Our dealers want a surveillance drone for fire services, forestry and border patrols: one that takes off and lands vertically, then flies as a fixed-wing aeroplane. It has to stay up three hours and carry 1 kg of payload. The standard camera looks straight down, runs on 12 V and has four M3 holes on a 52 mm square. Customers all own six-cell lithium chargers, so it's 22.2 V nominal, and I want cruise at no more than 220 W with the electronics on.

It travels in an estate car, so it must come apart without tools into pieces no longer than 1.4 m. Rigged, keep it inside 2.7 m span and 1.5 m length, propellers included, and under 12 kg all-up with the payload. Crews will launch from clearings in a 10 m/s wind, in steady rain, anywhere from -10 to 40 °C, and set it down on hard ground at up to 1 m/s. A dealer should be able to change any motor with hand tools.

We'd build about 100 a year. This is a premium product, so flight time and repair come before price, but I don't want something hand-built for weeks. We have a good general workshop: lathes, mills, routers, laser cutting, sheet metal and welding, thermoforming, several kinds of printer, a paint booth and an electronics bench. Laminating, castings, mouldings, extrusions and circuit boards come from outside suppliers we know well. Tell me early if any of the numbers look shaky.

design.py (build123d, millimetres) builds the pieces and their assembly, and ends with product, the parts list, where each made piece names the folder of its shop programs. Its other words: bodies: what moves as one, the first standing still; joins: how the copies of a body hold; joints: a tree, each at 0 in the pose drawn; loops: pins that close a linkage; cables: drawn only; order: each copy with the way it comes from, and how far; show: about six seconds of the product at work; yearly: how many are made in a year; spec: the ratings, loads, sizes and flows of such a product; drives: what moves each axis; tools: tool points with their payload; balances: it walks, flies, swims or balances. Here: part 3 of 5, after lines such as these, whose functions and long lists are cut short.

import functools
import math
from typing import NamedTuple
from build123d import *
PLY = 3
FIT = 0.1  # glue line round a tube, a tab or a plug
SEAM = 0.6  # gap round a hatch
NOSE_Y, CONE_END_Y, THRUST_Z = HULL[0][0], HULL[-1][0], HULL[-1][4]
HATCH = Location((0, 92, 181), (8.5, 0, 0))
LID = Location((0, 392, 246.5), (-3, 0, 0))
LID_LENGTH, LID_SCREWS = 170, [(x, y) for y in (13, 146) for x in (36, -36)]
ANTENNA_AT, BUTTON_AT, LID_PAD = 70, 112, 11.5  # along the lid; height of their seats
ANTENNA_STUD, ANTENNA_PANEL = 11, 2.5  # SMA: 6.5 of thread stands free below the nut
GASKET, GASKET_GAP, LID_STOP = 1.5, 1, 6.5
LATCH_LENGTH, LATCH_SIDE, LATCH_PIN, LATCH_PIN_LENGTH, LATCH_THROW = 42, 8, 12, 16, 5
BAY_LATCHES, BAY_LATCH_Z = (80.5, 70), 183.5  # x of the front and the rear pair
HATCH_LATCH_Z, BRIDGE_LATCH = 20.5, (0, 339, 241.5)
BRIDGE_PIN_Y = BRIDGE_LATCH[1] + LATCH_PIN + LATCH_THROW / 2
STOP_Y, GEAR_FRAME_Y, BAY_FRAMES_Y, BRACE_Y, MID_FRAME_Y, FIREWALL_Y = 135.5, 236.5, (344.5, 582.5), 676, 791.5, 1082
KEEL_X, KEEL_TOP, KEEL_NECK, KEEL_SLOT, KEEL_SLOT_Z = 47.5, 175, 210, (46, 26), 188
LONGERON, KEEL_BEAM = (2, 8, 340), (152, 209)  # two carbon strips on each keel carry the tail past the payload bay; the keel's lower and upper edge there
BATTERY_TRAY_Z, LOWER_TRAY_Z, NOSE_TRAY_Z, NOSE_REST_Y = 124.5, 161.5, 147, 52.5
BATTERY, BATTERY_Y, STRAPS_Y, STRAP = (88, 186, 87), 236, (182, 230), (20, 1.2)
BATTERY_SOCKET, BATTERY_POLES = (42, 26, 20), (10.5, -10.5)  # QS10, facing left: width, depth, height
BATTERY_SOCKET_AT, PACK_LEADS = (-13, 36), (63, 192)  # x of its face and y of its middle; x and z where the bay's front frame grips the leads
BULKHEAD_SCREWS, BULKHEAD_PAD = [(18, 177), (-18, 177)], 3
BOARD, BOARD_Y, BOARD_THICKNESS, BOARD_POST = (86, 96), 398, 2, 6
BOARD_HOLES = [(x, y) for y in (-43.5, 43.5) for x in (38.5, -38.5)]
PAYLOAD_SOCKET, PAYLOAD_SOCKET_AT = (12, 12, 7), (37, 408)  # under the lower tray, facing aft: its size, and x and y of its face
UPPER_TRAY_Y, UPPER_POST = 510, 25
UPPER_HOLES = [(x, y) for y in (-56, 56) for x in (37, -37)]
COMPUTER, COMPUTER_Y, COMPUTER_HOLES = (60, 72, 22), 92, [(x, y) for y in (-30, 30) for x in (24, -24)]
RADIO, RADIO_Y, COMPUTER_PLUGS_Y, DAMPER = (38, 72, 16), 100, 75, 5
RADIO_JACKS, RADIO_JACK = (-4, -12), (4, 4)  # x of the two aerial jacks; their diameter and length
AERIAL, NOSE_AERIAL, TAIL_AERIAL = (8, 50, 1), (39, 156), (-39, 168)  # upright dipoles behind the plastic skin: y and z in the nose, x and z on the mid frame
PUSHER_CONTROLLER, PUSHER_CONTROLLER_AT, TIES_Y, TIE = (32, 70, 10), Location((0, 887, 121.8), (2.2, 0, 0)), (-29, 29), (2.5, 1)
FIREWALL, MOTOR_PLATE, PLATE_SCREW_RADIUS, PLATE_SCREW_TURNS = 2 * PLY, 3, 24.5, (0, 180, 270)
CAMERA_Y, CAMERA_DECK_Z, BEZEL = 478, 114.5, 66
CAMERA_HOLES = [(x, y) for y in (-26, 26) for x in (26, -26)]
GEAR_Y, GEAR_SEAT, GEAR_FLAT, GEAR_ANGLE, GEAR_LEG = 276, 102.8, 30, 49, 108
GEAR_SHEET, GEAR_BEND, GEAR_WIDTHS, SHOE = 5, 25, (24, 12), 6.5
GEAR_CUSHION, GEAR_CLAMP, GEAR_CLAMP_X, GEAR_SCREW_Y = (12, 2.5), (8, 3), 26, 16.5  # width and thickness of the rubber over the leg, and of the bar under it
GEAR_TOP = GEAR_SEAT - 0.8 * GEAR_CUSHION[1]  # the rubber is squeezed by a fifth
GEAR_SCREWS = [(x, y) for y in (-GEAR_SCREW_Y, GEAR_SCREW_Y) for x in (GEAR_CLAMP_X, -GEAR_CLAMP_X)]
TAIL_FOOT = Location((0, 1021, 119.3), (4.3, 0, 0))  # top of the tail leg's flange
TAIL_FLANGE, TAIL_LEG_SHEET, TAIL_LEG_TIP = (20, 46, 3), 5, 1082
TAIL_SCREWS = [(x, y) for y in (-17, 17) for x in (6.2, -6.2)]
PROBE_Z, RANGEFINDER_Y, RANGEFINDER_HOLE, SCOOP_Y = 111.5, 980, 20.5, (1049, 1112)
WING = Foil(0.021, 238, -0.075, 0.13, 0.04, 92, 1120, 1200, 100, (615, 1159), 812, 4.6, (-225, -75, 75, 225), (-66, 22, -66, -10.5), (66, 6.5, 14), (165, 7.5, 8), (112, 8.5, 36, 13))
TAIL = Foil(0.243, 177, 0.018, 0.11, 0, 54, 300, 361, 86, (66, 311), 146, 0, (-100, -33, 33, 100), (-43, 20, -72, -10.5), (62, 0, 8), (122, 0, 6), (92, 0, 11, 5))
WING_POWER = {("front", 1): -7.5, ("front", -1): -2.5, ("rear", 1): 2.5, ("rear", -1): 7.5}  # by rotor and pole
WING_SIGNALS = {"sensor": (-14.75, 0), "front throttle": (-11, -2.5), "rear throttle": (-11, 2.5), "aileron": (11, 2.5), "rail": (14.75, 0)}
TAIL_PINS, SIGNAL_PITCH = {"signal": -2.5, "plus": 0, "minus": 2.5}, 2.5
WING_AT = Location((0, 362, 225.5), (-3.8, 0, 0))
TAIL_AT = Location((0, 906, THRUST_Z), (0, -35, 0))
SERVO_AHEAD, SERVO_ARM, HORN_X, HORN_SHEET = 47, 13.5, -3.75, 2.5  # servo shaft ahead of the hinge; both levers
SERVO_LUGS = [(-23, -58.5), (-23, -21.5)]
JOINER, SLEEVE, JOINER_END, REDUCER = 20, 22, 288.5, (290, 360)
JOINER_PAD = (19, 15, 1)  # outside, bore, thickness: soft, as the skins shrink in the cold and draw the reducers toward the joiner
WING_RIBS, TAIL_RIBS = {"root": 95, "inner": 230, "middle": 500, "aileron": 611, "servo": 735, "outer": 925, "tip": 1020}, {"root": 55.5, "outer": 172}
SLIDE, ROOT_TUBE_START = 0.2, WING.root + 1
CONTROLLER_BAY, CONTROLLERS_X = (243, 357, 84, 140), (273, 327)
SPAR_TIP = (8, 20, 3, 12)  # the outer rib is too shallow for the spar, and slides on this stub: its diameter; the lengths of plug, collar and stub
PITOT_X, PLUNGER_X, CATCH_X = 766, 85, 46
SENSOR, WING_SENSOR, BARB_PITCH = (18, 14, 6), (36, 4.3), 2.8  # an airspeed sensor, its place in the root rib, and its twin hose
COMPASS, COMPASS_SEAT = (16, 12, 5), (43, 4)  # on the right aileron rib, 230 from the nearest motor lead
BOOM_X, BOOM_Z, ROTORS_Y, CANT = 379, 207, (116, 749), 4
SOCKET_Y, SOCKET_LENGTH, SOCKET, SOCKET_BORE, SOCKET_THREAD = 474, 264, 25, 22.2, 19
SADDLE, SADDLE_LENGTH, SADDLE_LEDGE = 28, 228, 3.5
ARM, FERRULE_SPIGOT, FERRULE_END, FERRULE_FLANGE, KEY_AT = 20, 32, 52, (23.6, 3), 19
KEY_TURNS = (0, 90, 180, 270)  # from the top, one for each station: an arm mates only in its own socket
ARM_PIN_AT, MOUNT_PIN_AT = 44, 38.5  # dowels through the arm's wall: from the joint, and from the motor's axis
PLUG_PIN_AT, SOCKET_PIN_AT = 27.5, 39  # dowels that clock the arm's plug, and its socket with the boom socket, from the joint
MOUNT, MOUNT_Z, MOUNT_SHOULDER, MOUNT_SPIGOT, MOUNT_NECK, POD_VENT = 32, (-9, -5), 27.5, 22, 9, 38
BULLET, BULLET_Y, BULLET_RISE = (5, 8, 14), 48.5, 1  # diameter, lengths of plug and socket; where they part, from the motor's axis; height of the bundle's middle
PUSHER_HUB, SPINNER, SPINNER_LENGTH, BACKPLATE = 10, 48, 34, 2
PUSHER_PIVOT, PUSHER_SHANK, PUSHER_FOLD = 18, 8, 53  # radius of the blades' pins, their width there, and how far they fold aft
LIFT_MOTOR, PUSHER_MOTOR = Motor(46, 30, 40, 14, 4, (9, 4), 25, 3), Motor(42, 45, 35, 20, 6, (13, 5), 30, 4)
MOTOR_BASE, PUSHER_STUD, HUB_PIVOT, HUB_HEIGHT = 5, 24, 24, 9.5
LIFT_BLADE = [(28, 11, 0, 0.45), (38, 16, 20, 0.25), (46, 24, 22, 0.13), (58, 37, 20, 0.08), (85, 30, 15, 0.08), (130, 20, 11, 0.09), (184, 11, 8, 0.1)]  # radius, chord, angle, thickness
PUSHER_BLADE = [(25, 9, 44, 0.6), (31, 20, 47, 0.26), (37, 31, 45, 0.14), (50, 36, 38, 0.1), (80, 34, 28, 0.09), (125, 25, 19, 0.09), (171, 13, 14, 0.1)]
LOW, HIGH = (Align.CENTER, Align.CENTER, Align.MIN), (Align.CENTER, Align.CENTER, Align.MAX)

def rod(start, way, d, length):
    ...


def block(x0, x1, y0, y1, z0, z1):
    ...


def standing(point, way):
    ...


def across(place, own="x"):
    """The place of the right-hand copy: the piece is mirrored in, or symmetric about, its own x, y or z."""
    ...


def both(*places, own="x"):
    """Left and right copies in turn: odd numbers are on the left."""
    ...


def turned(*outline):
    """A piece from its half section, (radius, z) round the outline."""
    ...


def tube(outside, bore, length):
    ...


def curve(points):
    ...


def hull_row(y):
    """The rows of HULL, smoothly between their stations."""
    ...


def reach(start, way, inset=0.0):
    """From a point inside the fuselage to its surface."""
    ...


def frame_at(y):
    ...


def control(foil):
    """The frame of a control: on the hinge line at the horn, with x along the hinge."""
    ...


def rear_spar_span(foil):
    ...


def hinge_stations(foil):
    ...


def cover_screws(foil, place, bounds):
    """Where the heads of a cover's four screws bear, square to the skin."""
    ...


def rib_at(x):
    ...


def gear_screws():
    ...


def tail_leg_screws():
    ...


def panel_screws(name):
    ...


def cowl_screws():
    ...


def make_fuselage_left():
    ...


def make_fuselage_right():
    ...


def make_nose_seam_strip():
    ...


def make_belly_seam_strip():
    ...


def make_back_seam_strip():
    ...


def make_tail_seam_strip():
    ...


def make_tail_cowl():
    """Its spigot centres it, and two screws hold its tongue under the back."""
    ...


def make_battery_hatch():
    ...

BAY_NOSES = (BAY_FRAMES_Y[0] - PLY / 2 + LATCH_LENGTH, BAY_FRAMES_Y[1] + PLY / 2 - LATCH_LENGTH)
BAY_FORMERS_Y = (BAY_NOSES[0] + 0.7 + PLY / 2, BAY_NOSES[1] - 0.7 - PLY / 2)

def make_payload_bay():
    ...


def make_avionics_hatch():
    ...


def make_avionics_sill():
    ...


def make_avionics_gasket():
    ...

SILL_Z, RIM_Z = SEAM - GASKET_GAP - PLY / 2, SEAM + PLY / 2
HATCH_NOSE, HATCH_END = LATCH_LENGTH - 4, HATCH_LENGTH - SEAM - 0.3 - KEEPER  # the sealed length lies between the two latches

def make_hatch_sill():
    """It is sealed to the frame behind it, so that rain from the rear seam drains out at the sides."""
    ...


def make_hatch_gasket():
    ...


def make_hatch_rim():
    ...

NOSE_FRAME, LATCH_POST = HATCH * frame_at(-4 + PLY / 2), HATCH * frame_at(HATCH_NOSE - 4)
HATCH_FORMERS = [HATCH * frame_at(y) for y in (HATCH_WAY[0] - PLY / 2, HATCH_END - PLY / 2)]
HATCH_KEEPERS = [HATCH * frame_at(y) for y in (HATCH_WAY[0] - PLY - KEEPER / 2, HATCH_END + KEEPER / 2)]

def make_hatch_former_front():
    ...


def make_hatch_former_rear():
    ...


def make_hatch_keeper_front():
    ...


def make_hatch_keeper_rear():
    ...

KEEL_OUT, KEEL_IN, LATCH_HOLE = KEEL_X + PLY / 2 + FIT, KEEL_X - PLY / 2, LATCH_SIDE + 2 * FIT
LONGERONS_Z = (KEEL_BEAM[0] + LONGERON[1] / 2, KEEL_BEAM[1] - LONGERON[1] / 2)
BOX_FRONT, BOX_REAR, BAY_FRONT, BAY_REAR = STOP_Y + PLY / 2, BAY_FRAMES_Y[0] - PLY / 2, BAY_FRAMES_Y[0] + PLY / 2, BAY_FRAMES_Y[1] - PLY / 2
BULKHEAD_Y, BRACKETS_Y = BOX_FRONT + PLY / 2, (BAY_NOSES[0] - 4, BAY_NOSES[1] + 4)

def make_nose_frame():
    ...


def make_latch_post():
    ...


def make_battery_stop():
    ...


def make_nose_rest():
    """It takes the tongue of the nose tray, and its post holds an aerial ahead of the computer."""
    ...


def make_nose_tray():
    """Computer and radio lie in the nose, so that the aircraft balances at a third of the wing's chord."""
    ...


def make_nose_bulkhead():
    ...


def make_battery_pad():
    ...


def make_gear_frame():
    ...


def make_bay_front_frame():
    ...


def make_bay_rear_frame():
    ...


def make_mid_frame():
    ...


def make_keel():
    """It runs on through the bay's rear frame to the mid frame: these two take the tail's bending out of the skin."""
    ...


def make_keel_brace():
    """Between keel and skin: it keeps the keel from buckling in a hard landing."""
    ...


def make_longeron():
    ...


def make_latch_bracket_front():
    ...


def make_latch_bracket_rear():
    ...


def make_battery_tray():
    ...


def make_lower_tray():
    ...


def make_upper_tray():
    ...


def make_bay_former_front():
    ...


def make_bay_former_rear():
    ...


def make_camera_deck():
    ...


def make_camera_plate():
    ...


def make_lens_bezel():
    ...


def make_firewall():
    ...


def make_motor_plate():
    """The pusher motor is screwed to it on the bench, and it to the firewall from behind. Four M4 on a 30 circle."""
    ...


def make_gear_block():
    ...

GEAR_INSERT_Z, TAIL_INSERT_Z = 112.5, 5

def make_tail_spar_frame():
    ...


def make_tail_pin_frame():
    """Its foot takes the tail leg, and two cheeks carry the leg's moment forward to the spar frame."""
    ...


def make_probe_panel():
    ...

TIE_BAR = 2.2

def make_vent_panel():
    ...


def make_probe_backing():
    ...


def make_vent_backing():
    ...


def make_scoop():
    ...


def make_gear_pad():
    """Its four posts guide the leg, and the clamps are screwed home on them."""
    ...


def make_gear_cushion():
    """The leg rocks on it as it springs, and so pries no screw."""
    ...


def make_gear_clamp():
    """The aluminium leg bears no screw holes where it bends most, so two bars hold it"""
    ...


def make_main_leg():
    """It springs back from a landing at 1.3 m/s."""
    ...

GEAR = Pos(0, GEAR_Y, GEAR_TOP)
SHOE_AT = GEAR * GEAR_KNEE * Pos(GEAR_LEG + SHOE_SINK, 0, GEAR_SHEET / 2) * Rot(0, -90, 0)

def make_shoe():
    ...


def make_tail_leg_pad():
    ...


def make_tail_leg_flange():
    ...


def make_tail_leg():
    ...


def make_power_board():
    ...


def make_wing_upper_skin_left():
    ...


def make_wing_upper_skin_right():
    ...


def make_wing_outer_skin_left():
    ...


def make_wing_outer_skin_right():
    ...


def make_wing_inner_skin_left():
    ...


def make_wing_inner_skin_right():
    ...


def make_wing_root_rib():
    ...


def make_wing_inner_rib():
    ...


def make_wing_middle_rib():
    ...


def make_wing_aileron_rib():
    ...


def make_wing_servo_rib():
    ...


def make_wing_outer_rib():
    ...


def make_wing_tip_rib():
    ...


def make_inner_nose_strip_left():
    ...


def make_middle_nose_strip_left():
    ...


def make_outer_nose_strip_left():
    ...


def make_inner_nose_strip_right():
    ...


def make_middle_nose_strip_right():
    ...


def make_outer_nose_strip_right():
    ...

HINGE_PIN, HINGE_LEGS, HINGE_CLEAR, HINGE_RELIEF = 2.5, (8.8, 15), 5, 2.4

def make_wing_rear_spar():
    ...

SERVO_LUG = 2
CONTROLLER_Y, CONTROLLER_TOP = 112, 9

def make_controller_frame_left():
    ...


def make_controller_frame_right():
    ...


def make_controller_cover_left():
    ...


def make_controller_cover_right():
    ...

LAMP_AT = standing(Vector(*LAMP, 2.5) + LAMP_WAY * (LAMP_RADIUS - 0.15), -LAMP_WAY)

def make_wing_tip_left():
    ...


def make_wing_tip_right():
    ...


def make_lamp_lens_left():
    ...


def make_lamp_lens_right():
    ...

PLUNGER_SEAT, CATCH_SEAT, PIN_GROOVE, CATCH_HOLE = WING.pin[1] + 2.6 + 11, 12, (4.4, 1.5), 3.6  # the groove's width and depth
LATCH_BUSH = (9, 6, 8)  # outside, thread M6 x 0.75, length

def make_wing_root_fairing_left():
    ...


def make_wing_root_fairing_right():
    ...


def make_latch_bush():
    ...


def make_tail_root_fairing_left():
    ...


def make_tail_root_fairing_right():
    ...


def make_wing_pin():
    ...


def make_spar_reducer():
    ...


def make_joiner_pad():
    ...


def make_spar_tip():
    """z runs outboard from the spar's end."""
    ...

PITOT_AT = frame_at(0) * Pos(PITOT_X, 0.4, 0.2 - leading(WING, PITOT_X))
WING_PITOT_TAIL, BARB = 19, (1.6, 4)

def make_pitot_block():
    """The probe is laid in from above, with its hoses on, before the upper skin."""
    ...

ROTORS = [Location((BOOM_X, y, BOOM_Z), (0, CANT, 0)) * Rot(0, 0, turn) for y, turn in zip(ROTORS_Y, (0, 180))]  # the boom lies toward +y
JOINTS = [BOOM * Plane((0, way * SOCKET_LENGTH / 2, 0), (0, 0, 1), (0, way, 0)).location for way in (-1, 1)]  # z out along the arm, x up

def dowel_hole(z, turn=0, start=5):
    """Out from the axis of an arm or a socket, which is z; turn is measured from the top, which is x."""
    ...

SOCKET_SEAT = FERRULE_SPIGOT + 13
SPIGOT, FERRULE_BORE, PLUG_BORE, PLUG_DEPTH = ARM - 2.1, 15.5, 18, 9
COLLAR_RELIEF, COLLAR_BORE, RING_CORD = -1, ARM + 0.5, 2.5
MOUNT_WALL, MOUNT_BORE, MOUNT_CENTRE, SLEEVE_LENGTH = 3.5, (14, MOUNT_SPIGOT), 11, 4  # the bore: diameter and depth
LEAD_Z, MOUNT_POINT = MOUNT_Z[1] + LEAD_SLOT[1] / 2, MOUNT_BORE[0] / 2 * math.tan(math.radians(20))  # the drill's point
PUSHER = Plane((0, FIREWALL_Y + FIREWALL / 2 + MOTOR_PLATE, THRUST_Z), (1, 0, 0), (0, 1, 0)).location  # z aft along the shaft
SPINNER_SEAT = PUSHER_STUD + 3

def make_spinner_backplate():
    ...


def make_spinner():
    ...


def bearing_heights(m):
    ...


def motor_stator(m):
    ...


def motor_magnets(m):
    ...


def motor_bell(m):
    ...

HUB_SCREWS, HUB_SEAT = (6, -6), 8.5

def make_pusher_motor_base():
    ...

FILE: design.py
def make_pusher_motor_stator():
    return motor_stator(PUSHER_MOTOR)


def make_pusher_motor_magnets():
    return motor_magnets(PUSHER_MOTOR)


def make_pusher_motor_bearing():
    return tube(PUSHER_MOTOR.bearing[0], PUSHER_MOTOR.shaft, PUSHER_MOTOR.bearing[1])


def make_pusher_motor_bell():
    with BuildPart() as bell:
        add(motor_bell(PUSHER_MOTOR))
        add(rod((0, 0, PUSHER_MOTOR.height), (0, 0, 1), 8, PUSHER_STUD))  # M8 adapter
        add(rod((0, 0, PUSHER_MOTOR.height + PUSHER_STUD), (0, 0, -1), 3, 9), mode=Mode.SUBTRACT)
    return bell.part


def blade(rows, hand, nose):
    """Along +x, lifting toward +z; hand is 1 if it turns anticlockwise seen from +z; nose limits how far the leading edge stands ahead."""
    wires = []
    for k in range(25):
        radius = rows[0][0] + (rows[-1][0] - rows[0][0]) * k / 24
        inner, outer = next(pair for pair in zip(rows, rows[1:]) if pair[1][0] >= radius - 1e-6)
        _, chord, angle, thickness = (a + (b - a) * (radius - inner[0]) / (outer[0] - inner[0]) for a, b in zip(inner, outer))
        way = Vector(0, hand * math.cos(math.radians(angle)), math.sin(math.radians(angle)))
        up = Vector(0, -hand * way.Z, hand * way.Y) * chord * thickness
        front = Vector(radius, 0, 0) + way * min(nose, chord / 2)
        rear, middle, back = front - way * chord, front - way * chord / 2, max(0.8 - thickness, 0.5)
        wires.append(Wire([curve([front, middle + up * back, rear]), curve([rear, middle - up * (1 - back), front])]))
    return Solid.make_loft(wires)


def lift_blade(hand):
    with BuildPart() as part:
        add(blade(LIFT_BLADE, hand, 9).moved(Pos(0, 0, 5)))
        with Locations((HUB_PIVOT, 0, 5)):
            Cylinder(7, 6)
            Cylinder(2, 8, mode=Mode.SUBTRACT)
    return part.part


def make_lift_blade_anticlockwise():
    return lift_blade(1)


def make_lift_blade_clockwise():
    return lift_blade(-1)


def make_lift_hub():
    """4 mm pilot, two M3 at 12."""
    with BuildPart() as hub:
        for z, thick in ((0, 2), (8, HUB_HEIGHT - 8)):
            with BuildSketch(Plane.XY.offset(z)):
                SlotCenterToCenter(2 * HUB_PIVOT, 9)
                Ellipse(17, 9)
            extrude(amount=thick)
        Cylinder(8.8, HUB_HEIGHT, align=LOW)
        with GridLocations(2 * HUB_PIVOT, 0, 2, 1):
            Cylinder(2, HUB_HEIGHT + 1.5, align=LOW)
            Cylinder(3, 0.8, align=HIGH)  # heads of the blades' screws
        Cylinder(2, 40, mode=Mode.SUBTRACT)
        with Locations(*[(x, 0) for x in HUB_SCREWS]):
            Cylinder(1.6, 40, mode=Mode.SUBTRACT)
        add([rod((x, 0, HUB_SEAT), (0, 0, 1), 5.8, 5) for x in HUB_SCREWS], mode=Mode.SUBTRACT)
    return hub.part


PUSHER_PIN = Location((PUSHER_PIVOT, 0, PUSHER_HUB / 2), (90, 0, 0))  # in the yoke: z along the pin


def make_pusher_yoke():
    with BuildPart() as yoke:
        with BuildSketch(Plane.XZ):
            with Locations((0, PUSHER_HUB / 2)):
                SlotCenterToCenter(2 * PUSHER_PIVOT, PUSHER_HUB - 3)
        extrude(amount=PUSHER_SHANK / 2 + 2.5, both=True)
        Cylinder(10, PUSHER_HUB, align=LOW)
        with PolarLocations(0, 2), Locations(PUSHER_PIN):
            Box(PUSHER_HUB, 2 * PUSHER_HUB, PUSHER_SHANK + FIT, mode=Mode.SUBTRACT)
            Cylinder(1.5, PUSHER_SHANK + 5)
        Cylinder(4.03, 40, mode=Mode.SUBTRACT)
    return yoke.part


def make_pusher_blade():
    with BuildPart() as part:
        add(blade(PUSHER_BLADE, 1, 20).moved(Pos(0, 0, PUSHER_HUB / 2 + 1) * Rot(180, 0, 0)))
        with BuildSketch(PUSHER_PIN):
            with Locations((4, 0)):
                SlotCenterToCenter(8, PUSHER_HUB - 3)
            Circle(1.53, mode=Mode.SUBTRACT)
        extrude(amount=PUSHER_SHANK / 2, both=True)
    return part.part


def make_servo_case():
    """In the frame of its shaft, which runs along x."""
    with BuildPart() as case:
        add(block(-39.5, -6.5, -8, 22, -5, 5))
        chamfer(case.edges().filter_by(Axis.X), 0.8)
        with BuildSketch():
            with Locations((SERVO_LUGS[0][0], 7)):
                SlotCenterToCenter(SERVO_LUGS[1][1] - SERVO_LUGS[0][1], 6, rotation=90)
            with Locations(*[(x, y + SERVO_AHEAD) for x, y in SERVO_LUGS]):
                Circle(1.2, mode=Mode.SUBTRACT)
        extrude(amount=SERVO_LUG / 2, both=True)
        add([rod((-6.5, 0, 0), (-1, 0, 0), 5.06, 9), rod((-12, 0, 0), (-1, 0, 0), 7.2, 2.1)], mode=Mode.SUBTRACT)
    return case.part


def make_servo_output():
    with BuildPart() as output:
        with BuildSketch(Plane.YZ.offset(HORN_X)):
            Circle(3.8)
            with Locations((0, -SERVO_ARM / 2)):
                SlotCenterToCenter(SERVO_ARM, 5.4, rotation=90)
            with Locations((0, -SERVO_ARM)):
                Circle(1, mode=Mode.SUBTRACT)  # M2
        extrude(amount=HORN_SHEET / 2, both=True)
        add([rod((HORN_X, 0, 0), (-1, 0, 0), 5, 11), rod((-12.05, 0, 0), (-1, 0, 0), 7, 2)])
    return output.part


LINK_BALL, LINK_LENGTH = 5.2, 15


def make_ball_link():
    with BuildPart() as link:
        Cylinder(3.6, 3.2)
        add(rod((2, 0, 0), (1, 0, 0), 3.8, LINK_LENGTH - 2))
        Sphere(LINK_BALL / 2 + 0.03, mode=Mode.SUBTRACT)
        add(rod((LINK_LENGTH, 0, 0), (-1, 0, 0), 2, 10), mode=Mode.SUBTRACT)
    return link.part


def make_link_ball():
    with BuildPart() as ball:
        Sphere(LINK_BALL / 2)
        Cylinder(1.7, 5)
        Box(8, 8, 5, mode=Mode.INTERSECT)
        Cylinder(1.03, 8, mode=Mode.SUBTRACT)
    return ball.part


def make_hinge_fork():
    with BuildPart() as fork:
        add(rod((-1.7, 0, 0), (1, 0, 0), 3.2, 3.4))
        add(rod((0, -1, 0), (0, -1, 0), HINGE_PIN, HINGE_LEGS[0] - 1))
        add(rod((-0.7, 0, 0), (1, 0, 0), 3.3, 1.4), mode=Mode.SUBTRACT)
        add(rod((-1.7, 0, 0), (1, 0, 0), 1, 3.4))
    return fork.part


def make_hinge_eye():
    with BuildPart() as eye:
        add([rod((-0.65, 0, 0), (1, 0, 0), 3.1, 1.3), block(-0.65, 0.65, 0, 2.5, -0.6, 0.6), rod((0, 2, 0), (0, 1, 0), HINGE_PIN, HINGE_LEGS[1] - 2)])
        add(rod((-1, 0, 0), (1, 0, 0), 1.06, 2), mode=Mode.SUBTRACT)
    return eye.part


def make_latch_case():
    """Its bolt points along +y from its nose at y = 0; its pin along +z."""
    with BuildPart() as case:
        add(block(-LATCH_SIDE / 2, LATCH_SIDE / 2, -LATCH_LENGTH, 0, -LATCH_SIDE / 2, LATCH_SIDE / 2))
        add([rod((0, 0, 0), (0, -1, 0), 3.1, LATCH_LENGTH - 2), block(-1.35, 1.35, -LATCH_PIN - LATCH_THROW - 1.5, -LATCH_PIN + 1.3, 0, 5)], mode=Mode.SUBTRACT)
    return case.part


def make_latch_bolt():
    with BuildPart() as bolt:
        add(rod((0, LATCH_THROW - 0.2, 0), (0, -1, 0), 3, 28))
        chamfer(bolt.edges().sort_by(Axis.Y)[-1], 0.6)
        add(rod((0, -LATCH_PIN, 0), (0, 0, 1), 2.5, LATCH_PIN_LENGTH))
    return bolt.part


def make_plunger_body():
    with BuildPart() as body:
        Cylinder(3, 8, align=HIGH)
        with BuildSketch():
            RegularPolygon(4, 6, major_radius=False)
        extrude(amount=3)
        Cylinder(1.53, 30, mode=Mode.SUBTRACT)
    return body.part


def make_plunger_knob():
    return turned((0, -11), (1.2, -11), (1.5, -10.7), (1.5, 3.2), (4, 3.2), (4.2, 7), (6, 8.5), (6, 10.5), (4.5, 12), (0, 12.5))


def casing(size, radius, holes=(), deep=6):
    with BuildPart() as case:
        with BuildSketch():
            RectangleRounded(*size[:2], radius)
        extrude(amount=size[2])
        for x, y in holes:
            add(rod((x, y, 0), (0, 0, 1), 3, deep), mode=Mode.SUBTRACT)
    return case.part


def finned(size, fins, count, deep):
    """A motor controller whose heat sink hangs below z = 0."""
    with BuildPart() as controller:
        add(casing(size, 2))
        with GridLocations(fins[0] / (count - 1), 0, count, 1):
            Box(1.2, fins[1], deep, align=HIGH)
    return controller.part


def make_lift_controller():
    return finned((46, 24, 7), (42, 22), 13, 3)


def make_pusher_controller():
    return finned(PUSHER_CONTROLLER, (24, 48), 7, 6)


BATTERY_MOUTH = Location((*BATTERY_SOCKET_AT, BATTERY[2] + BATTERY_SOCKET[2] / 2), (0, 0, -90))


def make_battery():
    with BuildPart() as pack:
        Box(*BATTERY, align=LOW)
        fillet(pack.edges().filter_by(Axis.Y), 3)
        wide, deep, high = BATTERY_SOCKET
        add(block(-wide / 2, wide / 2, -deep, 0, -high / 2, high / 2).moved(BATTERY_MOUTH))
        add([rod((x, 0, 0), (0, -1, 0), 10, 15).moved(BATTERY_MOUTH) for x in BATTERY_POLES], mode=Mode.SUBTRACT)
    return pack.part


def make_battery_plug():
    wide, _, high = BATTERY_SOCKET
    with BuildPart() as plug:
        add(block(-wide / 2, wide / 2, 0, 26, 0.5 - high / 2, high / 2 - 0.5))
        add([rod((x, 0, 0), (0, -1, 0), 10, 14) for x in BATTERY_POLES])
    return plug.part


def make_payload_socket():
    wide, deep, high = PAYLOAD_SOCKET
    with BuildPart() as socket:
        add(block(-wide / 2, wide / 2, -deep, 0, -high / 2, high / 2))
        add(block(1 - wide / 2, wide / 2 - 1, -6, 0, 1 - high / 2, high / 2 - 1), mode=Mode.SUBTRACT)
    return socket.part


def make_payload_plug():
    wide, _, high = PAYLOAD_SOCKET
    x, z = wide / 2 - 0.98, high / 2 - 0.98  # the tongue is 0.04 tight in the socket
    with BuildPart() as plug:
        add([block(-wide / 2, wide / 2, 0, 8, 0.5 - high / 2, high / 2 - 0.5), block(-x, x, -5.5, 0, -z, z)])
    return plug.part


def band(wide, top, bottom, section):
    """A closed strap round a box."""
    with BuildPart() as strap:
        with BuildSketch(Plane.XZ):
            with Locations((0, (top + bottom) / 2)):
                RectangleRounded(wide + 2 * section[1], top - bottom + 2 * section[1], section[1] + 0.1)
                RectangleRounded(wide, top - bottom, 0.1, mode=Mode.SUBTRACT)
        extrude(amount=section[0] / 2, both=True)
    return strap.part


def make_battery_strap():
    return band(BATTERY[0], BATTERY[2], -PLY, STRAP)


def make_cable_tie():
    with BuildPart() as tie:
        add(band(PUSHER_CONTROLLER[0], PUSHER_CONTROLLER[2], -TIE_BAR, TIE))
        with Locations((8, 0, PUSHER_CONTROLLER[2])):
            Box(4.6, 4.6, 3.6, align=LOW)
    return tie.part

def make_latch_cap():
    return turned((1.2, -5), (1.7, -5), (1.7, 3), (1.2, 3.8), (0, 4), (0, 0), (1.2, 0))


def make_latch_boot():
    return turned((5, 0), (6.5, 0), (6.5, 0.8), (5.6, 1), (5.4, 7), (4.2, 8.2), (0, 8.2), (0, 7.6), (4, 7.6), (4.8, 6.8))


def make_collar_ring():
    with BuildPart() as ring:
        Torus(ARM / 2 + RING_CORD / 2, RING_CORD / 2)
    return ring.part


def make_flight_controller():
    with BuildPart() as unit:
        add(casing((44, 94, 17), 4))
        Box(38, 38, 31, align=LOW)
        chamfer(unit.edges().group_by(Axis.Z)[-1], 2)
    return unit.part


def make_computer():
    with BuildPart() as unit:
        add(casing(COMPUTER, 4, COMPUTER_HOLES))
        with Locations((0, 0, COMPUTER[2])), GridLocations(6, 0, 8, 1):
            Box(3.5, COMPUTER[1], 10, mode=Mode.SUBTRACT)
    return unit.part


def make_radio():
    with BuildPart() as unit:
        add(casing(RADIO, 3))
        add([rod((x, -RADIO[1] / 2, RADIO[2] / 2), (0, -1, 0), *RADIO_JACK) for x in RADIO_JACKS])
    return unit.part


def make_aerial():
    return casing(AERIAL, 1)


def barbs(z, way):
    """For total and static pressure."""
    return [rod((side * BARB_PITCH / 2, 0, z), (0, 0, way), *BARB) for side in (1, -1)]


def make_airspeed_sensor():
    with BuildPart() as sensor:
        add(casing(SENSOR, 1))
        add(barbs(SENSOR[2], 1))
    return sensor.part


def make_compass():
    return casing(COMPASS, 1)


def make_camera():
    with BuildPart() as camera:
        add(casing((64, 64, 33), 5, CAMERA_HOLES))
        add(turned((0, 0), (0, -14), (13, -14), (13, -17.5), (18, -17.5), (18, -16), (25, -16), (25, -18.5), (27.5, -18.5), (27.5, 0)))
    return camera.part


def make_camera_ring():
    return tube(50, 36, 2)


def make_camera_lens():
    return turned((0, 0), (0, -3), (7, -2.4), (13, -1), (13, 0))


def make_rangefinder():
    with BuildPart() as unit:
        Cylinder(10.15, 12, align=LOW)
        Cylinder(13, 2.2, align=HIGH)
        with Locations((0, 0, -2.2)), GridLocations(0, 11, 1, 2):
            Cylinder(4.3, 2, mode=Mode.SUBTRACT)
    return unit.part


SMA = (6.35, 0.706)  # 1/4-36


def make_antenna():
    """On an SMA stud, for a 6.5 panel hole."""
    with BuildPart() as antenna:
        Cylinder(12.7, 46, align=LOW)
        fillet(antenna.edges().sort_by(Axis.Z)[-1], 3)
        Cylinder(SMA[0] / 2, ANTENNA_STUD, align=HIGH)
    return antenna.part


def make_nose_pitot():
    with BuildPart() as probe:
        add(turned((0, 40), (0.6, 40), (0.6, 78), (2, 78), (3.2, 75), (3.2, 39), (5.5, 35), (5.5, 0), (3.2, 0), (3.2, -3), (0, -3)))
        add(barbs(-3, -1))
    return probe.part


def make_wing_pitot():
    with BuildPart() as probe:
        add(turned((0, 10), (0.5, 10), (0.5, 48), (1.5, 48), (2.5, 45), (2.5, 8), (5.5, 5), (5.5, 0), (2, 0), (2, -WING_PITOT_TAIL), (2.8, -WING_PITOT_TAIL), (2.8, -WING_PITOT_TAIL - 3), (0, -WING_PITOT_TAIL - 3)))
        add(barbs(-WING_PITOT_TAIL - 3, -1))
    return probe.part


def make_lamp():
    with BuildPart() as led:
        Cylinder(2.9, 1, align=LOW)
        Cylinder(2.5, 6.1, align=LOW)
        with Locations((0, 0, 6.1)):
            Sphere(2.49)
        Box(3, 0.5, 4, align=HIGH)
    return led.part


def make_arming_button():
    with BuildPart() as button:
        add(turned((0, -14), (4.75, -14), (4.75, -4), (3.5, -4), (3.5, 3), (2, 3), (2, 8), (0, 8)))  # M7 x 0.75
        add([block(x - 1, x + 1, -0.3, 0.3, -17, -14) for x in (2, -2)])
    return button.part


def contacts(foil):
    """x, y, diameter."""
    if foil is TAIL:
        return [(x, 0, 1) for x in TAIL_PINS.values()]
    first, row = WING_SIGNALS["aileron"]
    return [(x, 0, 3.5) for x in WING_POWER.values()] + [(way * (first + k * SIGNAL_PITCH), y, 1) for way in (1, -1) for k in range(3) for y in (row, -row)]


def connector(foil, pins):
    """The mating face is z = 0; the plug stands on it, and the socket hangs below."""
    with BuildPart() as shell:
        Box(*foil.plug[2:], PLUG_DEPTH, align=LOW if pins else HIGH)
        for x, y, d in contacts(foil):
            add(rod((x, y, 0), (0, 0, -1), d, 6 if pins else 7), mode=Mode.ADD if pins else Mode.SUBTRACT)
    return shell.part


def make_wing_plug():
    return connector(WING, True)


def make_wing_socket():
    return connector(WING, False)


def make_tail_plug():
    return connector(TAIL, True)


def make_tail_socket():
    return connector(TAIL, False)


ARM_CONTACTS = [Rot(0, 0, turn) * Pos(3.8, 0, 0) for turn in (60, 180, 300)]


def make_arm_plug():
    with BuildPart() as plug:
        Cylinder(PLUG_BORE / 2 - 0.05, PLUG_DEPTH, align=LOW)
        with Locations(*ARM_CONTACTS):
            Cylinder(1.75, 8, align=HIGH)
        add(dowel_hole(FERRULE_SPIGOT - PLUG_PIN_AT, start=SOCKET_BORE / 2 - 4.2), mode=Mode.SUBTRACT)
    return plug.part


def make_arm_socket():
    with BuildPart() as socket:
        Cylinder(SOCKET_BORE / 2 - 0.05, SOCKET_SEAT - FERRULE_SPIGOT - 0.3, align=HIGH)
        with Locations(*ARM_CONTACTS):
            Cylinder(1.75, 9, align=HIGH, mode=Mode.SUBTRACT)
        add(dowel_hole(FERRULE_SPIGOT + 0.3 - SOCKET_PIN_AT, start=SADDLE / 2 - 8.1), mode=Mode.SUBTRACT)
    return socket.part


BULLET_CIRCLE, BULLET_CUP = (BULLET[0] + 0.6) / math.sqrt(3), 4  # three lie side by side; how deep a lead is soldered in


def make_bullet_plug():
    d, length, _ = BULLET
    return turned((0, BULLET_CUP - length), (1.8, BULLET_CUP - length), (1.8, -length), (d / 2, -length), (d / 2, 0), (1.77, 0), (1.77, 7), (1.2, 7.5), (0, 7.5))  # its sprung pin is 0.04 tight


def make_bullet_socket():
    d, _, length = BULLET
    return turned((1.75, 0), (d / 2, 0), (d / 2, length), (1.8, length), (1.8, length - BULLET_CUP), (0, length - BULLET_CUP), (0, 8), (1.75, 8))


def make_damper():
    return turned((0, 0), (5, 0), (5, 1), (4, DAMPER / 2), (5, DAMPER - 1), (5, DAMPER), (0, DAMPER))


def button_screw(d, length):
    """ISO 7380"""
    head, high = 0.95 * d, 0.55 * d
    with BuildPart() as screw:
        add(turned((0, -length), (d / 2 - 0.35, -length), (d / 2, 0.35 - length), (d / 2, 0), (head, 0), (head, 0.25), (head * 0.8, high * 0.62), (head * 0.45, high), (0, high)))
        with BuildSketch(Plane.XY.offset(high)):
            RegularPolygon(d / 3, 6, major_radius=False)
        extrude(amount=-0.35 * d, mode=Mode.SUBTRACT)
    return screw.part


def cap_screw(d, length):
    """ISO 4762"""
    with BuildPart() as screw:
        add(turned((0, -length), (d / 2 - 0.12 * d, -length), (d / 2, 0.12 * d - length), (d / 2, 0), *[({2: 1.9, 3: 2.75, 4: 3.5}[d], z) for z in (0, d)], (0, d)))
        with BuildSketch(Plane.XY.offset(d)):
            RegularPolygon({2: 0.75, 3: 1.25, 4: 1.5}[d], 6, major_radius=False)
        extrude(amount=-d / 2, mode=Mode.SUBTRACT)
    return screw.part


def make_blind_nut():
    return turned((1.5, -0.8), (4.5, -0.8), (4.5, 0), (2, 0), (2, 2.8), (1.5, 2.8))


def tapping_screw(length):
    """2.2 mm, pan head"""
    with BuildPart() as screw:
        add(turned((0, -length), (0.2, -length), (1.1, 1.75 - length), (1.1, 0), (2.1, 0), (2.1, 1.05), (1.4, 1.8), (0, 1.8)))
        with Locations((0, 0, 1.8)), PolarLocations(0, 2, 0, 180):
            Box(2, 0.5, 1.8, mode=Mode.SUBTRACT)
    return screw.part


def hexagon(flats, bore, length):
    with BuildPart() as part:
        with BuildSketch():
            RegularPolygon(flats / 2, 6, major_radius=False)
            Circle(bore / 2, mode=Mode.SUBTRACT)
        extrude(amount=length)
    return part.part


def insert(length):
    return turned((1.5, -length), (2, -length), (2, 0), (1.5, 0))


def pin(d, z0, z1):
    return turned((0, z0), (d / 2 - 0.2, z0), (d / 2, z0 + 0.2), (d / 2, z1 - 0.2), (d / 2 - 0.2, z1), (0, z1))


def lock_nut(d, flats, body, length):
    """ISO 10511"""
    with BuildPart() as nut:
        add(hexagon(flats, d, body))
        add(turned((d / 2, body), (0.475 * flats, body), (0.475 * flats, length - 0.5), (0.4 * flats, length), (d / 2, length)))
    return nut.part


# ---------------------------------------------------------------- places of the copies; left ones have odd numbers

HERE, OVER = Location(), Rot(180, 0, 0)
FOILS = [(WING, WING_AT), (TAIL, TAIL_AT)]
TAIL_RIGHT = across(TAIL_AT)
CONTROLS = [place * control(foil) for foil, place in FOILS]
AILERONS, RUDDERVATORS = both(CONTROLS[0]), both(CONTROLS[1])

LOWER_TRAY_TOP, NOSE_TRAY_TOP, BATTERY_FLOOR = (z + PLY / 2 for z in (LOWER_TRAY_Z, NOSE_TRAY_Z, BATTERY_TRAY_Z))
BOARD_AT, UPPER_TRAY_AT = Pos(0, BOARD_Y, LOWER_TRAY_TOP + BOARD_POST), Pos(0, UPPER_TRAY_Y, LOWER_TRAY_TOP + UPPER_POST + PLY / 2)
AUTOPILOT_AT, BATTERY_AT = UPPER_TRAY_AT * Pos(0, 0, PLY / 2 + DAMPER), Pos(0, BATTERY_Y, BATTERY_FLOOR)
BATTERY_PLUG_AT, PAYLOAD_PLUG_AT = BATTERY_AT * BATTERY_MOUTH, Pos(*PAYLOAD_SOCKET_AT, LOWER_TRAY_TOP - PLY - PAYLOAD_SOCKET[2] / 2)
COMPUTER_AT, RADIO_AT = Pos(0, COMPUTER_Y, NOSE_TRAY_TOP), Pos(0, RADIO_Y, NOSE_TRAY_TOP - PLY - RADIO[2])
BOOT_AT = Location(reach((0, BRIDGE_PIN_Y, 200), (0, 0, 1)) - (0, 0, 0.04), (2.8, 0, 0))
CAMERA_AT = Pos(0, CAMERA_Y, CAMERA_DECK_Z + PLY / 2 + DAMPER + 2)
RANGEFINDER_AT = Pos(0, RANGEFINDER_Y, hull_row(RANGEFINDER_Y - 13)[1] - 0.05)
GASKET_Z = SEAM - GASKET_GAP + GASKET / 2
DAMPERS = [UPPER_TRAY_AT * Pos(x, y, PLY / 2) for y in (-38, 38) for x in (15.5, -15.5)] + [CAMERA_AT * Pos(x, y, -2 - DAMPER) for y in (-39, 39) for x in (28, -28)]
LATCHES = [*both(*[Location((x, y, BAY_LATCH_Z), (0, 90, turn)) for x, y, turn in zip(BAY_LATCHES, BAY_NOSES, (0, 180))]), HATCH * Pos(0, HATCH_NOSE, HATCH_LATCH_Z), Location(BRIDGE_LATCH, (0, 0, 180))]
TRAY_SCREWS = [Pos(x, UPPER_TRAY_Y + y, LOWER_TRAY_TOP - PLY) * OVER for x, y in UPPER_HOLES] + [UPPER_TRAY_AT * Pos(x, y, PLY / 2) for x, y in UPPER_HOLES]
TRAY_SCREWS += [COMPUTER_AT * Pos(x, y, -PLY) * OVER for x, y in COMPUTER_HOLES] + [standing((x, BOX_FRONT + PLY, z), (0, 1, 0)) for x, z in BULKHEAD_SCREWS]
MOTOR_PLATE_AT = frame_at(FIREWALL_Y + (FIREWALL + MOTOR_PLATE) / 2) * Pos(0, THRUST_Z)
PLATE_SCREWS = [MOTOR_PLATE_AT * Rot(0, 0, turn) * Pos(PLATE_SCREW_RADIUS, 0, -MOTOR_PLATE / 2) * OVER for turn in PLATE_SCREW_TURNS]
BLIND_NUTS = [LID * Pos(x, y, SILL_Z - PLY / 2) for x, y in LID_SCREWS] + [standing((x, BOX_FRONT - PLY, z), (0, 1, 0)) for x, z in BULKHEAD_SCREWS]
BLIND_NUTS += [screw * Pos(0, 0, -MOTOR_PLATE - FIREWALL) for screw in PLATE_SCREWS]
SLEEVES = [pod * Location((0, MOUNT_SHOULDER - MOUNT_WALL, LEAD_Z), (-90, 0, 0)) for pod in both(*ROTORS)]
BULLETS = [pod * Location((0, BULLET_Y, BULLET_RISE), (-90, 0, 0)) * Rot(0, 0, turn) * Pos(0, BULLET_CIRCLE, 0) for turn in (120, 0, 240) for pod in both(*ROTORS)]
AERIALS = [frame_at(NOSE_AERIAL[0]) * Pos(0, NOSE_AERIAL[1]), frame_at(MID_FRAME_Y + PLY / 2 + AERIAL[2]) * Pos(*TAIL_AERIAL)]
LONGERONS = both(*[Pos(KEEL_IN - LONGERON[0] / 2, BAY_FRONT, z) for z in LONGERONS_Z])
INSERTS = [*[Pos(x, GEAR_Y + y, GEAR_INSERT_Z + 6) for x, y in GEAR_SCREWS], *[TAIL_FOOT * Pos(x, y, TAIL_INSERT_Z + 6) for x, y in TAIL_SCREWS]]
SENSORS = [frame_at(STOP_Y) * Location((53, 152, PLY / 2), (0, 0, 90)), WING_AT * rib_at(WING.root + FIT) * Pos(*WING_SENSOR)]
COMPASS_AT = across(WING_AT * rib_at(WING_RIBS["aileron"] + PLY / 2) * Pos(*COMPASS_SEAT))
NOSE_PITOT_AT = frame_at(90) * Pos(0, PROBE_Z)

PLUNGER_AT, CATCH_AT = WING_AT * Pos(PLUNGER_X, WING.pin[0], PLUNGER_SEAT), TAIL_AT * Pos(CATCH_X, TAIL.pin[0], CATCH_SEAT)
WING_PLUG_AT, TAIL_PLUG_AT = (place * rib_at(foil.root) * Pos(*foil.plug[:2]) for foil, place in FOILS)
WING_PIN_AT, TAIL_PIN_AT = (place * Location((foil.root + behind, *foil.pin[:2]), (0, -90, 0)) for (foil, place), behind in zip(FOILS, (2 * PLY, PLY)))
OUTER_SPAR_END, ROOT_TUBE_END, TAIL_SPAR = WING_RIBS["outer"] - SPAR_TIP[2] - SPAR_TIP[3] / 2, REDUCER[1] + 1, (8, TAIL_RIBS["outer"] + 2)
CONTROLLERS = both(*[WING_AT * Pos(x, CONTROLLER_Y, CONTROLLER_TOP - 7) for x in CONTROLLERS_X])

SERVOS = [place * Pos(0, -SERVO_AHEAD, 0) for place in CONTROLS]
HINGES = both(*[place * Pos(x, 0, 0) for (foil, _), place in zip(FOILS, CONTROLS) for x in hinge_stations(foil)])
LINKS = both(*[place * Plane((0, y, -SERVO_ARM), (0, way, 0), (1, 0, 0)).location for y, way in ((-SERVO_AHEAD, 1), (0, -1)) for place in CONTROLS], own="y")  # four at the servos, four at the horns
PUSHROD = SERVO_AHEAD - 12
SERVO_SCREWS = both(*[place * Pos(*lug, -SERVO_LUG / 2) * OVER for place in CONTROLS for lug in SERVO_LUGS])
COVERS = [(WING_AT, WING, control(WING), WING.bay), (TAIL_AT, TAIL, control(TAIL), TAIL.bay), (WING_AT, WING, HERE, CONTROLLER_BAY)]
COVER_SCREWS = both(*[place * screw for place, *bay in COVERS for screw in cover_screws(*bay)])

PODS, ARM_JOINTS = both(*ROTORS), both(*JOINTS, own="y")  # front left, front right, rear left, rear right
MOTORS = [pod * Pos(0, 0, MOUNT_Z[1]) for pod in PODS]
HUBS = [motor * Pos(0, 0, LIFT_MOTOR.height) for motor in MOTORS]
SADDLE_AT, SOCKETS = both(WING_AT * Pos(BOOM_X, 0, 0)), [joint * Pos(0, 0, -SOCKET_LENGTH / 2) for joint in ARM_JOINTS[2:]]
PROPELLER_AT = PUSHER * Location((0, 0, PUSHER_MOTOR.height), (0, 0, -3))
PUSHER_BLADES = [PROPELLER_AT * Location((0, 0, BACKPLATE), (0, 0, turn)) for turn in (0, 180)]


ARM_DOWEL, SOCKET_DOWEL = 4, 8


def dowel_at(joint, z, radius, turn=0, length=ARM_DOWEL):
    """A dowel in an arm's joint, whose outer end lies at that radius."""
    return joint * Rot(0, 0, turn) * Location((radius - length, 0, z), (0, 90, 0))


ARM_KEYS = [dowel_at(joint, -KEY_AT, SOCKET / 2 - 0.25, turn) for joint, turn in zip(ARM_JOINTS, KEY_TURNS)]
ARM_DOWELS = [dowel_at(joint, *at) for at in ((-PLUG_PIN_AT, SOCKET_BORE / 2 - 0.15), (ARM_PIN_AT, ARM / 2 - FIT, 180)) for joint in ARM_JOINTS] + [pod * Pos(0, MOUNT_PIN_AT, ARM / 2 - FIT - ARM_DOWEL) for pod in PODS]
SOCKET_DOWELS = [dowel_at(joint, -SOCKET_PIN_AT, SADDLE / 2 - FIT, length=SOCKET_DOWEL) for joint in ARM_JOINTS]


def on_spar(foil, x):
    return dict(FOILS)[foil] * rib_at(x) * Pos(*foil.spar[:2])


def ribs(foil, x):
    return both(dict(FOILS)[foil] * rib_at(x), own="z")


def round_the_motor(motor):
    return [Rot(0, 0, turn) * Pos(motor.circle / 2, 0, 0) * OVER for turn in range(0, 360, 90)]


def copies(piece, places):
    return [place * piece for place in places]


if __name__ == "__main__":
    assembly = Compound(children=[
        HERE * make_fuselage_left(),  # Fuselage left-1
        HERE * make_fuselage_right(),  # Fuselage right-1
        NOSE_FRAME * make_nose_frame(),  # Nose frame-1
        LATCH_POST * make_latch_post(),  # Latch post-1
        HERE * make_nose_rest(),  # Nose rest-1
        Pos(0, 0, NOSE_TRAY_Z) * make_nose_tray(),  # Nose tray-1
        frame_at(BULKHEAD_Y) * make_nose_bulkhead(),  # Nose bulkhead-1
        frame_at(BULKHEAD_Y + (PLY + BULKHEAD_PAD) / 2) * make_battery_pad(),  # Battery pad-1
        frame_at(STOP_Y) * make_battery_stop(),  # Battery stop-1
        frame_at(GEAR_FRAME_Y) * make_gear_frame(),  # Leg frame-1
        frame_at(BAY_FRAMES_Y[0]) * make_bay_front_frame(),  # Bay front frame-1
        frame_at(BAY_FRAMES_Y[1]) * make_bay_rear_frame(),  # Bay rear frame-1
        frame_at(MID_FRAME_Y) * make_mid_frame(),  # Mid frame-1
        frame_at(FIREWALL_Y) * make_firewall(),  # Firewall-1
        HERE * make_nose_seam_strip(),  # Nose seam strip-1
        HERE * make_belly_seam_strip(),  # Belly seam strip-1
        HERE * make_back_seam_strip(),  # Back seam strip-1
        HERE * make_tail_seam_strip(),  # Tail seam strip-1
        HERE * make_tail_cowl(),  # Tail cowl-1
        *copies(tapping_screw(6.5), cowl_screws()),  # Cowl screw
        MOTOR_PLATE_AT * make_motor_plate(),  # Motor plate-1
        *copies(button_screw(3, 12), PLATE_SCREWS),  # Motor plate screw, thread lock
        *copies(make_keel(), both(rib_at(KEEL_X), own="z")),  # Keel
        *copies(make_longeron(), LONGERONS),  # Longeron
        *copies(make_keel_brace(), both(frame_at(BRACE_Y), own="z")),  # Keel brace
        Pos(0, 0, BATTERY_TRAY_Z) * make_battery_tray(),  # Battery tray-1
        Pos(0, 0, LOWER_TRAY_Z) * make_lower_tray(),  # Lower tray-1
        UPPER_TRAY_AT * make_upper_tray(),  # Upper tray-1
        *copies(make_latch_bracket_front(), both(frame_at(BRACKETS_Y[0]), own="z")),  # Latch bracket front
        *copies(make_latch_bracket_rear(), both(frame_at(BRACKETS_Y[1]), own="z")),  # Latch bracket rear
        HERE * make_gear_block(),  # Leg block-1
        HERE * make_tail_spar_frame(),  # Tail spar frame-1
        HERE * make_tail_pin_frame(),  # Tail pin frame-1
        *copies(insert(6), INSERTS),  # Insert
        on_spar(WING, FIT - WING.root) * tube(SLEEVE, JOINER, 2 * (WING.root - FIT)),  # Joiner sleeve-1
        on_spar(WING, -JOINER_END) * tube(JOINER - FIT, JOINER - 3, 2 * JOINER_END),  # Wing joiner-1
        WING_AT * make_wing_root_fairing_left(),  # Wing root fairing left-1
        WING_AT * make_wing_root_fairing_right(),  # Wing root fairing right-1
        TAIL_AT * make_tail_root_fairing_left(),  # Tail root fairing left-1
        TAIL_RIGHT * make_tail_root_fairing_right(),  # Tail root fairing right-1
        *copies(make_latch_bush(), both(*[latch * Pos(0, 0, -LATCH_BUSH[2]) for latch in (PLUNGER_AT, CATCH_AT)])),  # Latch bush
        *copies(make_plunger_body(), both(PLUNGER_AT)),  # Wing latch body
        *copies(make_plunger_knob(), both(PLUNGER_AT)),  # Wing latch knob
        *copies(make_plunger_body(), both(CATCH_AT)),  # Tail latch body
        *copies(make_plunger_knob(), both(CATCH_AT)),  # Tail latch knob
        *copies(make_latch_case(), LATCHES),  # Latch case
        *copies(make_latch_bolt(), LATCHES),  # Latch bolt
        BOOT_AT * make_latch_boot(),  # Latch boot-1
        LATCHES[4] * Pos(0, -LATCH_PIN, LATCH_PIN_LENGTH) * make_latch_cap(),  # Latch cap-1
        HATCH * make_battery_hatch(),  # Battery hatch-1
        HATCH * Pos(0, 0, RIM_Z) * make_hatch_rim(),  # Hatch rim-1
        HATCH_FORMERS[0] * make_hatch_former_front(),  # Hatch former front-1
        HATCH_FORMERS[1] * make_hatch_former_rear(),  # Hatch former rear-1
        HATCH_KEEPERS[0] * make_hatch_keeper_front(),  # Hatch keeper front-1
        HATCH_KEEPERS[1] * make_hatch_keeper_rear(),  # Hatch keeper rear-1
        HATCH * Pos(0, 0, SILL_Z) * make_hatch_sill(),  # Hatch sill-1
        HATCH * Pos(0, 0, GASKET_Z) * make_hatch_gasket(),  # Hatch gasket-1
        LID * make_avionics_hatch(),  # Avionics hatch-1
        LID * Pos(0, 0, SILL_Z) * make_avionics_sill(),  # Avionics sill-1
        *copies(make_blind_nut(), BLIND_NUTS),  # Blind nut
        LID * Pos(0, 0, GASKET_Z) * make_avionics_gasket(),  # Avionics gasket-1
        *copies(button_screw(3, 8), [LID * Pos(x, y, 2.6) for x, y in LID_SCREWS]),  # Hatch screw
        LID * Pos(0, ANTENNA_AT, LID_PAD) * make_antenna(),  # GNSS antenna-1
        LID * Pos(0, ANTENNA_AT, LID_PAD - ANTENNA_PANEL - 2) * hexagon(8, SMA[0], 2),  # Antenna nut-1
        LID * Pos(0, BUTTON_AT, LID_PAD) * make_arming_button(),  # Arming button-1
        LID * Pos(0, BUTTON_AT, LID_PAD) * hexagon(10, 7, 1.8),  # Button nut-1
        HERE * make_payload_bay(),  # Payload bay-1
        frame_at(BAY_FORMERS_Y[0]) * make_bay_former_front(),  # Bay former front-1
        frame_at(BAY_FORMERS_Y[1]) * make_bay_former_rear(),  # Bay former rear-1
        Pos(0, 0, CAMERA_DECK_Z) * make_camera_deck(),  # Camera deck-1
        CAMERA_AT * Pos(0, 0, -1) * make_camera_plate(),  # Camera plate-1
        CAMERA_AT * make_camera(),  # Camera-1
        CAMERA_AT * Pos(0, 0, -18) * make_camera_ring(),  # Camera focus ring-1
        CAMERA_AT * Pos(0, 0, -14) * make_camera_lens(),  # Camera lens-1
        PAYLOAD_PLUG_AT * make_payload_socket(),  # Payload socket-1
        PAYLOAD_PLUG_AT * make_payload_plug(),  # Payload plug-1
        *copies(button_screw(3, 6), [CAMERA_AT * Pos(x, y, -2) * OVER for x, y in CAMERA_HOLES]),  # Camera screw
        Pos(0, CAMERA_Y, hull_row(CAMERA_Y)[1] - 1) * make_lens_bezel(),  # Lens bezel-1
        *copies(make_damper(), DAMPERS),  # Damper
        HERE * make_probe_panel(),  # Probe panel-1
        HERE * make_probe_backing(),  # Probe backing-1
        HERE * make_vent_panel(),  # Vent panel-1
        HERE * make_vent_backing(),  # Vent backing-1
        *copies(tapping_screw(9.5), panel_screws("probe") + panel_screws("vent")),  # Panel screw
        HERE * make_scoop(),  # Air scoop-1
        NOSE_PITOT_AT * make_nose_pitot(),  # Nose pitot-1
        *copies(make_airspeed_sensor(), SENSORS),  # Airspeed sensor
        RANGEFINDER_AT * make_rangefinder(),  # Rangefinder-1
        HERE * make_gear_pad(),  # Leg pad-1
        GEAR * make_main_leg(),  # Main leg-1
        *copies(make_shoe(), both(SHOE_AT)),  # Shoe
        *copies(make_gear_cushion(), both(Pos(GEAR_CLAMP_X, GEAR_Y, (GEAR_SEAT + GEAR_TOP) / 2))),  # Leg cushion
        *copies(make_gear_clamp(), both(GEAR * Pos(GEAR_CLAMP_X, 0, -GEAR_SHEET - GEAR_CLAMP[1] / 2))),  # Leg clamp
        *copies(button_screw(3, 25), gear_screws()),  # Leg screw
        TAIL_FOOT * make_tail_leg_pad(),  # Tail leg pad-1
        TAIL_FOOT * Pos(0, 0, -TAIL_FLANGE[2] / 2) * make_tail_leg_flange(),  # Tail leg flange-1
        TAIL_FOOT * rib_at(0) * make_tail_leg(),  # Tail leg-1
        *copies(button_screw(3, 12), tail_leg_screws()),  # Tail leg screw
        BATTERY_AT * make_battery(),  # Battery-1
        BATTERY_PLUG_AT * make_battery_plug(),  # Battery plug-1
        *copies(make_battery_strap(), [Pos(0, y, BATTERY_FLOOR) for y in STRAPS_Y]),  # Battery strap
        BOARD_AT * make_power_board(),  # Power board-1
        *copies(tube(6, 3.2, BOARD_POST), [BOARD_AT * Pos(x, y, -BOARD_POST) for x, y in BOARD_HOLES]),  # Board spacer
        *copies(button_screw(3, 16), [BOARD_AT * Pos(x, y, BOARD_THICKNESS) for x, y in BOARD_HOLES]),  # Board screw
        *copies(lock_nut(3, 5.5, 2.4, 4), [BOARD_AT * Pos(x, y, -BOARD_POST - PLY) * OVER for x, y in BOARD_HOLES]),  # Board nut
        *copies(hexagon(5.5, 3, UPPER_POST), [Pos(x, UPPER_TRAY_Y + y, LOWER_TRAY_TOP) for x, y in UPPER_HOLES]),  # Tray standoff
        *copies(button_screw(3, 8), TRAY_SCREWS),  # Tray screw
        COMPUTER_AT * make_computer(),  # Image computer-1
        AUTOPILOT_AT * make_flight_controller(),  # Flight controller-1
        RADIO_AT * make_radio(),  # Radio-1
        *copies(make_aerial(), AERIALS),  # Aerial
        PUSHER_CONTROLLER_AT * make_pusher_controller(),  # Pusher controller-1
        *copies(make_cable_tie(), [PUSHER_CONTROLLER_AT * Pos(0, y, 0) for y in TIES_Y]),  # Cable tie
        PUSHER * make_pusher_motor_base(),  # Pusher motor base-1
        PUSHER * make_pusher_motor_stator(),  # Pusher motor stator-1
        PUSHER * make_pusher_motor_magnets(),  # Pusher motor magnets-1
        PUSHER * make_pusher_motor_bell(),  # Pusher motor bell-1
        *copies(make_pusher_motor_bearing(), [PUSHER * Pos(0, 0, z) for z in bearing_heights(PUSHER_MOTOR)]),  # Pusher motor bearing
        *copies(button_screw(4, 8), [PUSHER * Pos(0, 0, -MOTOR_PLATE) * screw for screw in round_the_motor(PUSHER_MOTOR)]),  # Pusher motor screw, thread lock
        PROPELLER_AT * make_spinner_backplate(),  # Spinner backplate-1
        PUSHER_BLADES[0] * make_pusher_yoke(),  # Pusher propeller hub-1
        *copies(make_pusher_blade(), PUSHER_BLADES),  # Pusher propeller blade
        PROPELLER_AT * Pos(0, 0, BACKPLATE + PUSHER_HUB) * tube(16, 8.4, 1.6),  # Pusher washer-1
        PROPELLER_AT * Pos(0, 0, BACKPLATE + PUSHER_HUB + 1.6) * lock_nut(8, 13, 6.8, 9.2),  # Pusher nut-1
        PROPELLER_AT * make_spinner(),  # Spinner-1
        PROPELLER_AT * Pos(0, 0, SPINNER_SEAT) * cap_screw(3, 10),  # Spinner screw-1

        WING_AT * make_wing_upper_skin_left(),  # Wing upper skin left-1
        WING_AT * make_wing_upper_skin_right(),  # Wing upper skin right-1
        WING_AT * make_wing_inner_skin_left(),  # Wing inner skin left-1
        WING_AT * make_wing_inner_skin_right(),  # Wing inner skin right-1
        WING_AT * make_wing_outer_skin_left(),  # Wing outer skin left-1
        WING_AT * make_wing_outer_skin_right(),  # Wing outer skin right-1
        WING_AT * make_wing_tip_left(),  # Wing tip left-1
        WING_AT * make_wing_tip_right(),  # Wing tip right-1
        WING_AT * make_lamp_lens_left(),  # Lamp lens left-1
        WING_AT * make_lamp_lens_right(),  # Lamp lens right-1
        *copies(make_lamp(), both(WING_AT * LAMP_AT)),  # Position lamp
        *copies(make_wing_root_rib(), ribs(WING, WING_RIBS["root"])),  # Wing root rib
        *copies(make_wing_inner_rib(), ribs(WING, WING_RIBS["inner"])),  # Wing inner rib
        *copies(make_wing_middle_rib(), ribs(WING, WING_RIBS["middle"])),  # Wing middle rib
        *copies(make_wing_aileron_rib(), ribs(WING, WING_RIBS["aileron"])),  # Wing aileron rib
        *copies(make_wing_servo_rib(), ribs(WING, WING_RIBS["servo"])),  # Wing servo rib
        *copies(make_wing_outer_rib(), ribs(WING, WING_RIBS["outer"])),  # Wing outer rib
        *copies(make_wing_tip_rib(), ribs(WING, WING_RIBS["tip"])),  # Wing tip rib
        WING_AT * make_inner_nose_strip_left(),  # Inner nose strip left-1
        WING_AT * make_inner_nose_strip_right(),  # Inner nose strip right-1
        WING_AT * make_middle_nose_strip_left(),  # Middle nose strip left-1
        WING_AT * make_middle_nose_strip_right(),  # Middle nose strip right-1
        WING_AT * make_outer_nose_strip_left(),  # Outer nose strip left-1
        WING_AT * make_outer_nose_strip_right(),  # Outer nose strip right-1
        COMPASS_AT * make_compass(),  # Compass-1
        *copies(tube(SLEEVE, JOINER, ROOT_TUBE_END - ROOT_TUBE_START), both(on_spar(WING, ROOT_TUBE_START))),  # Wing root tube
        *copies(make_spar_reducer(), both(on_spar(WING, REDUCER[0]))),  # Spar reducer
        *copies(make_joiner_pad(), both(on_spar(WING, REDUCER[0] - JOINER_PAD[2]))),  # Joiner pad
        *copies(tube(WING.spar[2], WING.spar[2] - 2, OUTER_SPAR_END - REDUCER[0]), both(on_spar(WING, REDUCER[0]))),  # Wing spar
        *copies(make_spar_tip(), both(on_spar(WING, OUTER_SPAR_END))),  # Spar tip
        *copies(make_wing_rear_spar(), both(CONTROLS[0] * Pos(sum(rear_spar_span(WING)) / 2, 0, 0))),  # Wing rear spar
        *copies(make_wing_pin(), both(WING_PIN_AT)),  # Wing pin
        *copies(make_wing_plug(), both(WING_PLUG_AT)),  # Wing plug
        *copies(make_wing_socket(), both(WING_PLUG_AT * Pos(0, 0, -FIT))),  # Wing socket
        WING_AT * make_pitot_block(),  # Pitot block-1
        WING_AT * PITOT_AT * make_wing_pitot(),  # Wing pitot-1
        WING_AT * make_controller_frame_left(),  # Controller frame left-1
        WING_AT * make_controller_frame_right(),  # Controller frame right-1
        WING_AT * make_controller_cover_left(),  # Controller cover left-1
        WING_AT * make_controller_cover_right(),  # Controller cover right-1
        *copies(make_lift_controller(), CONTROLLERS),  # Lift controller
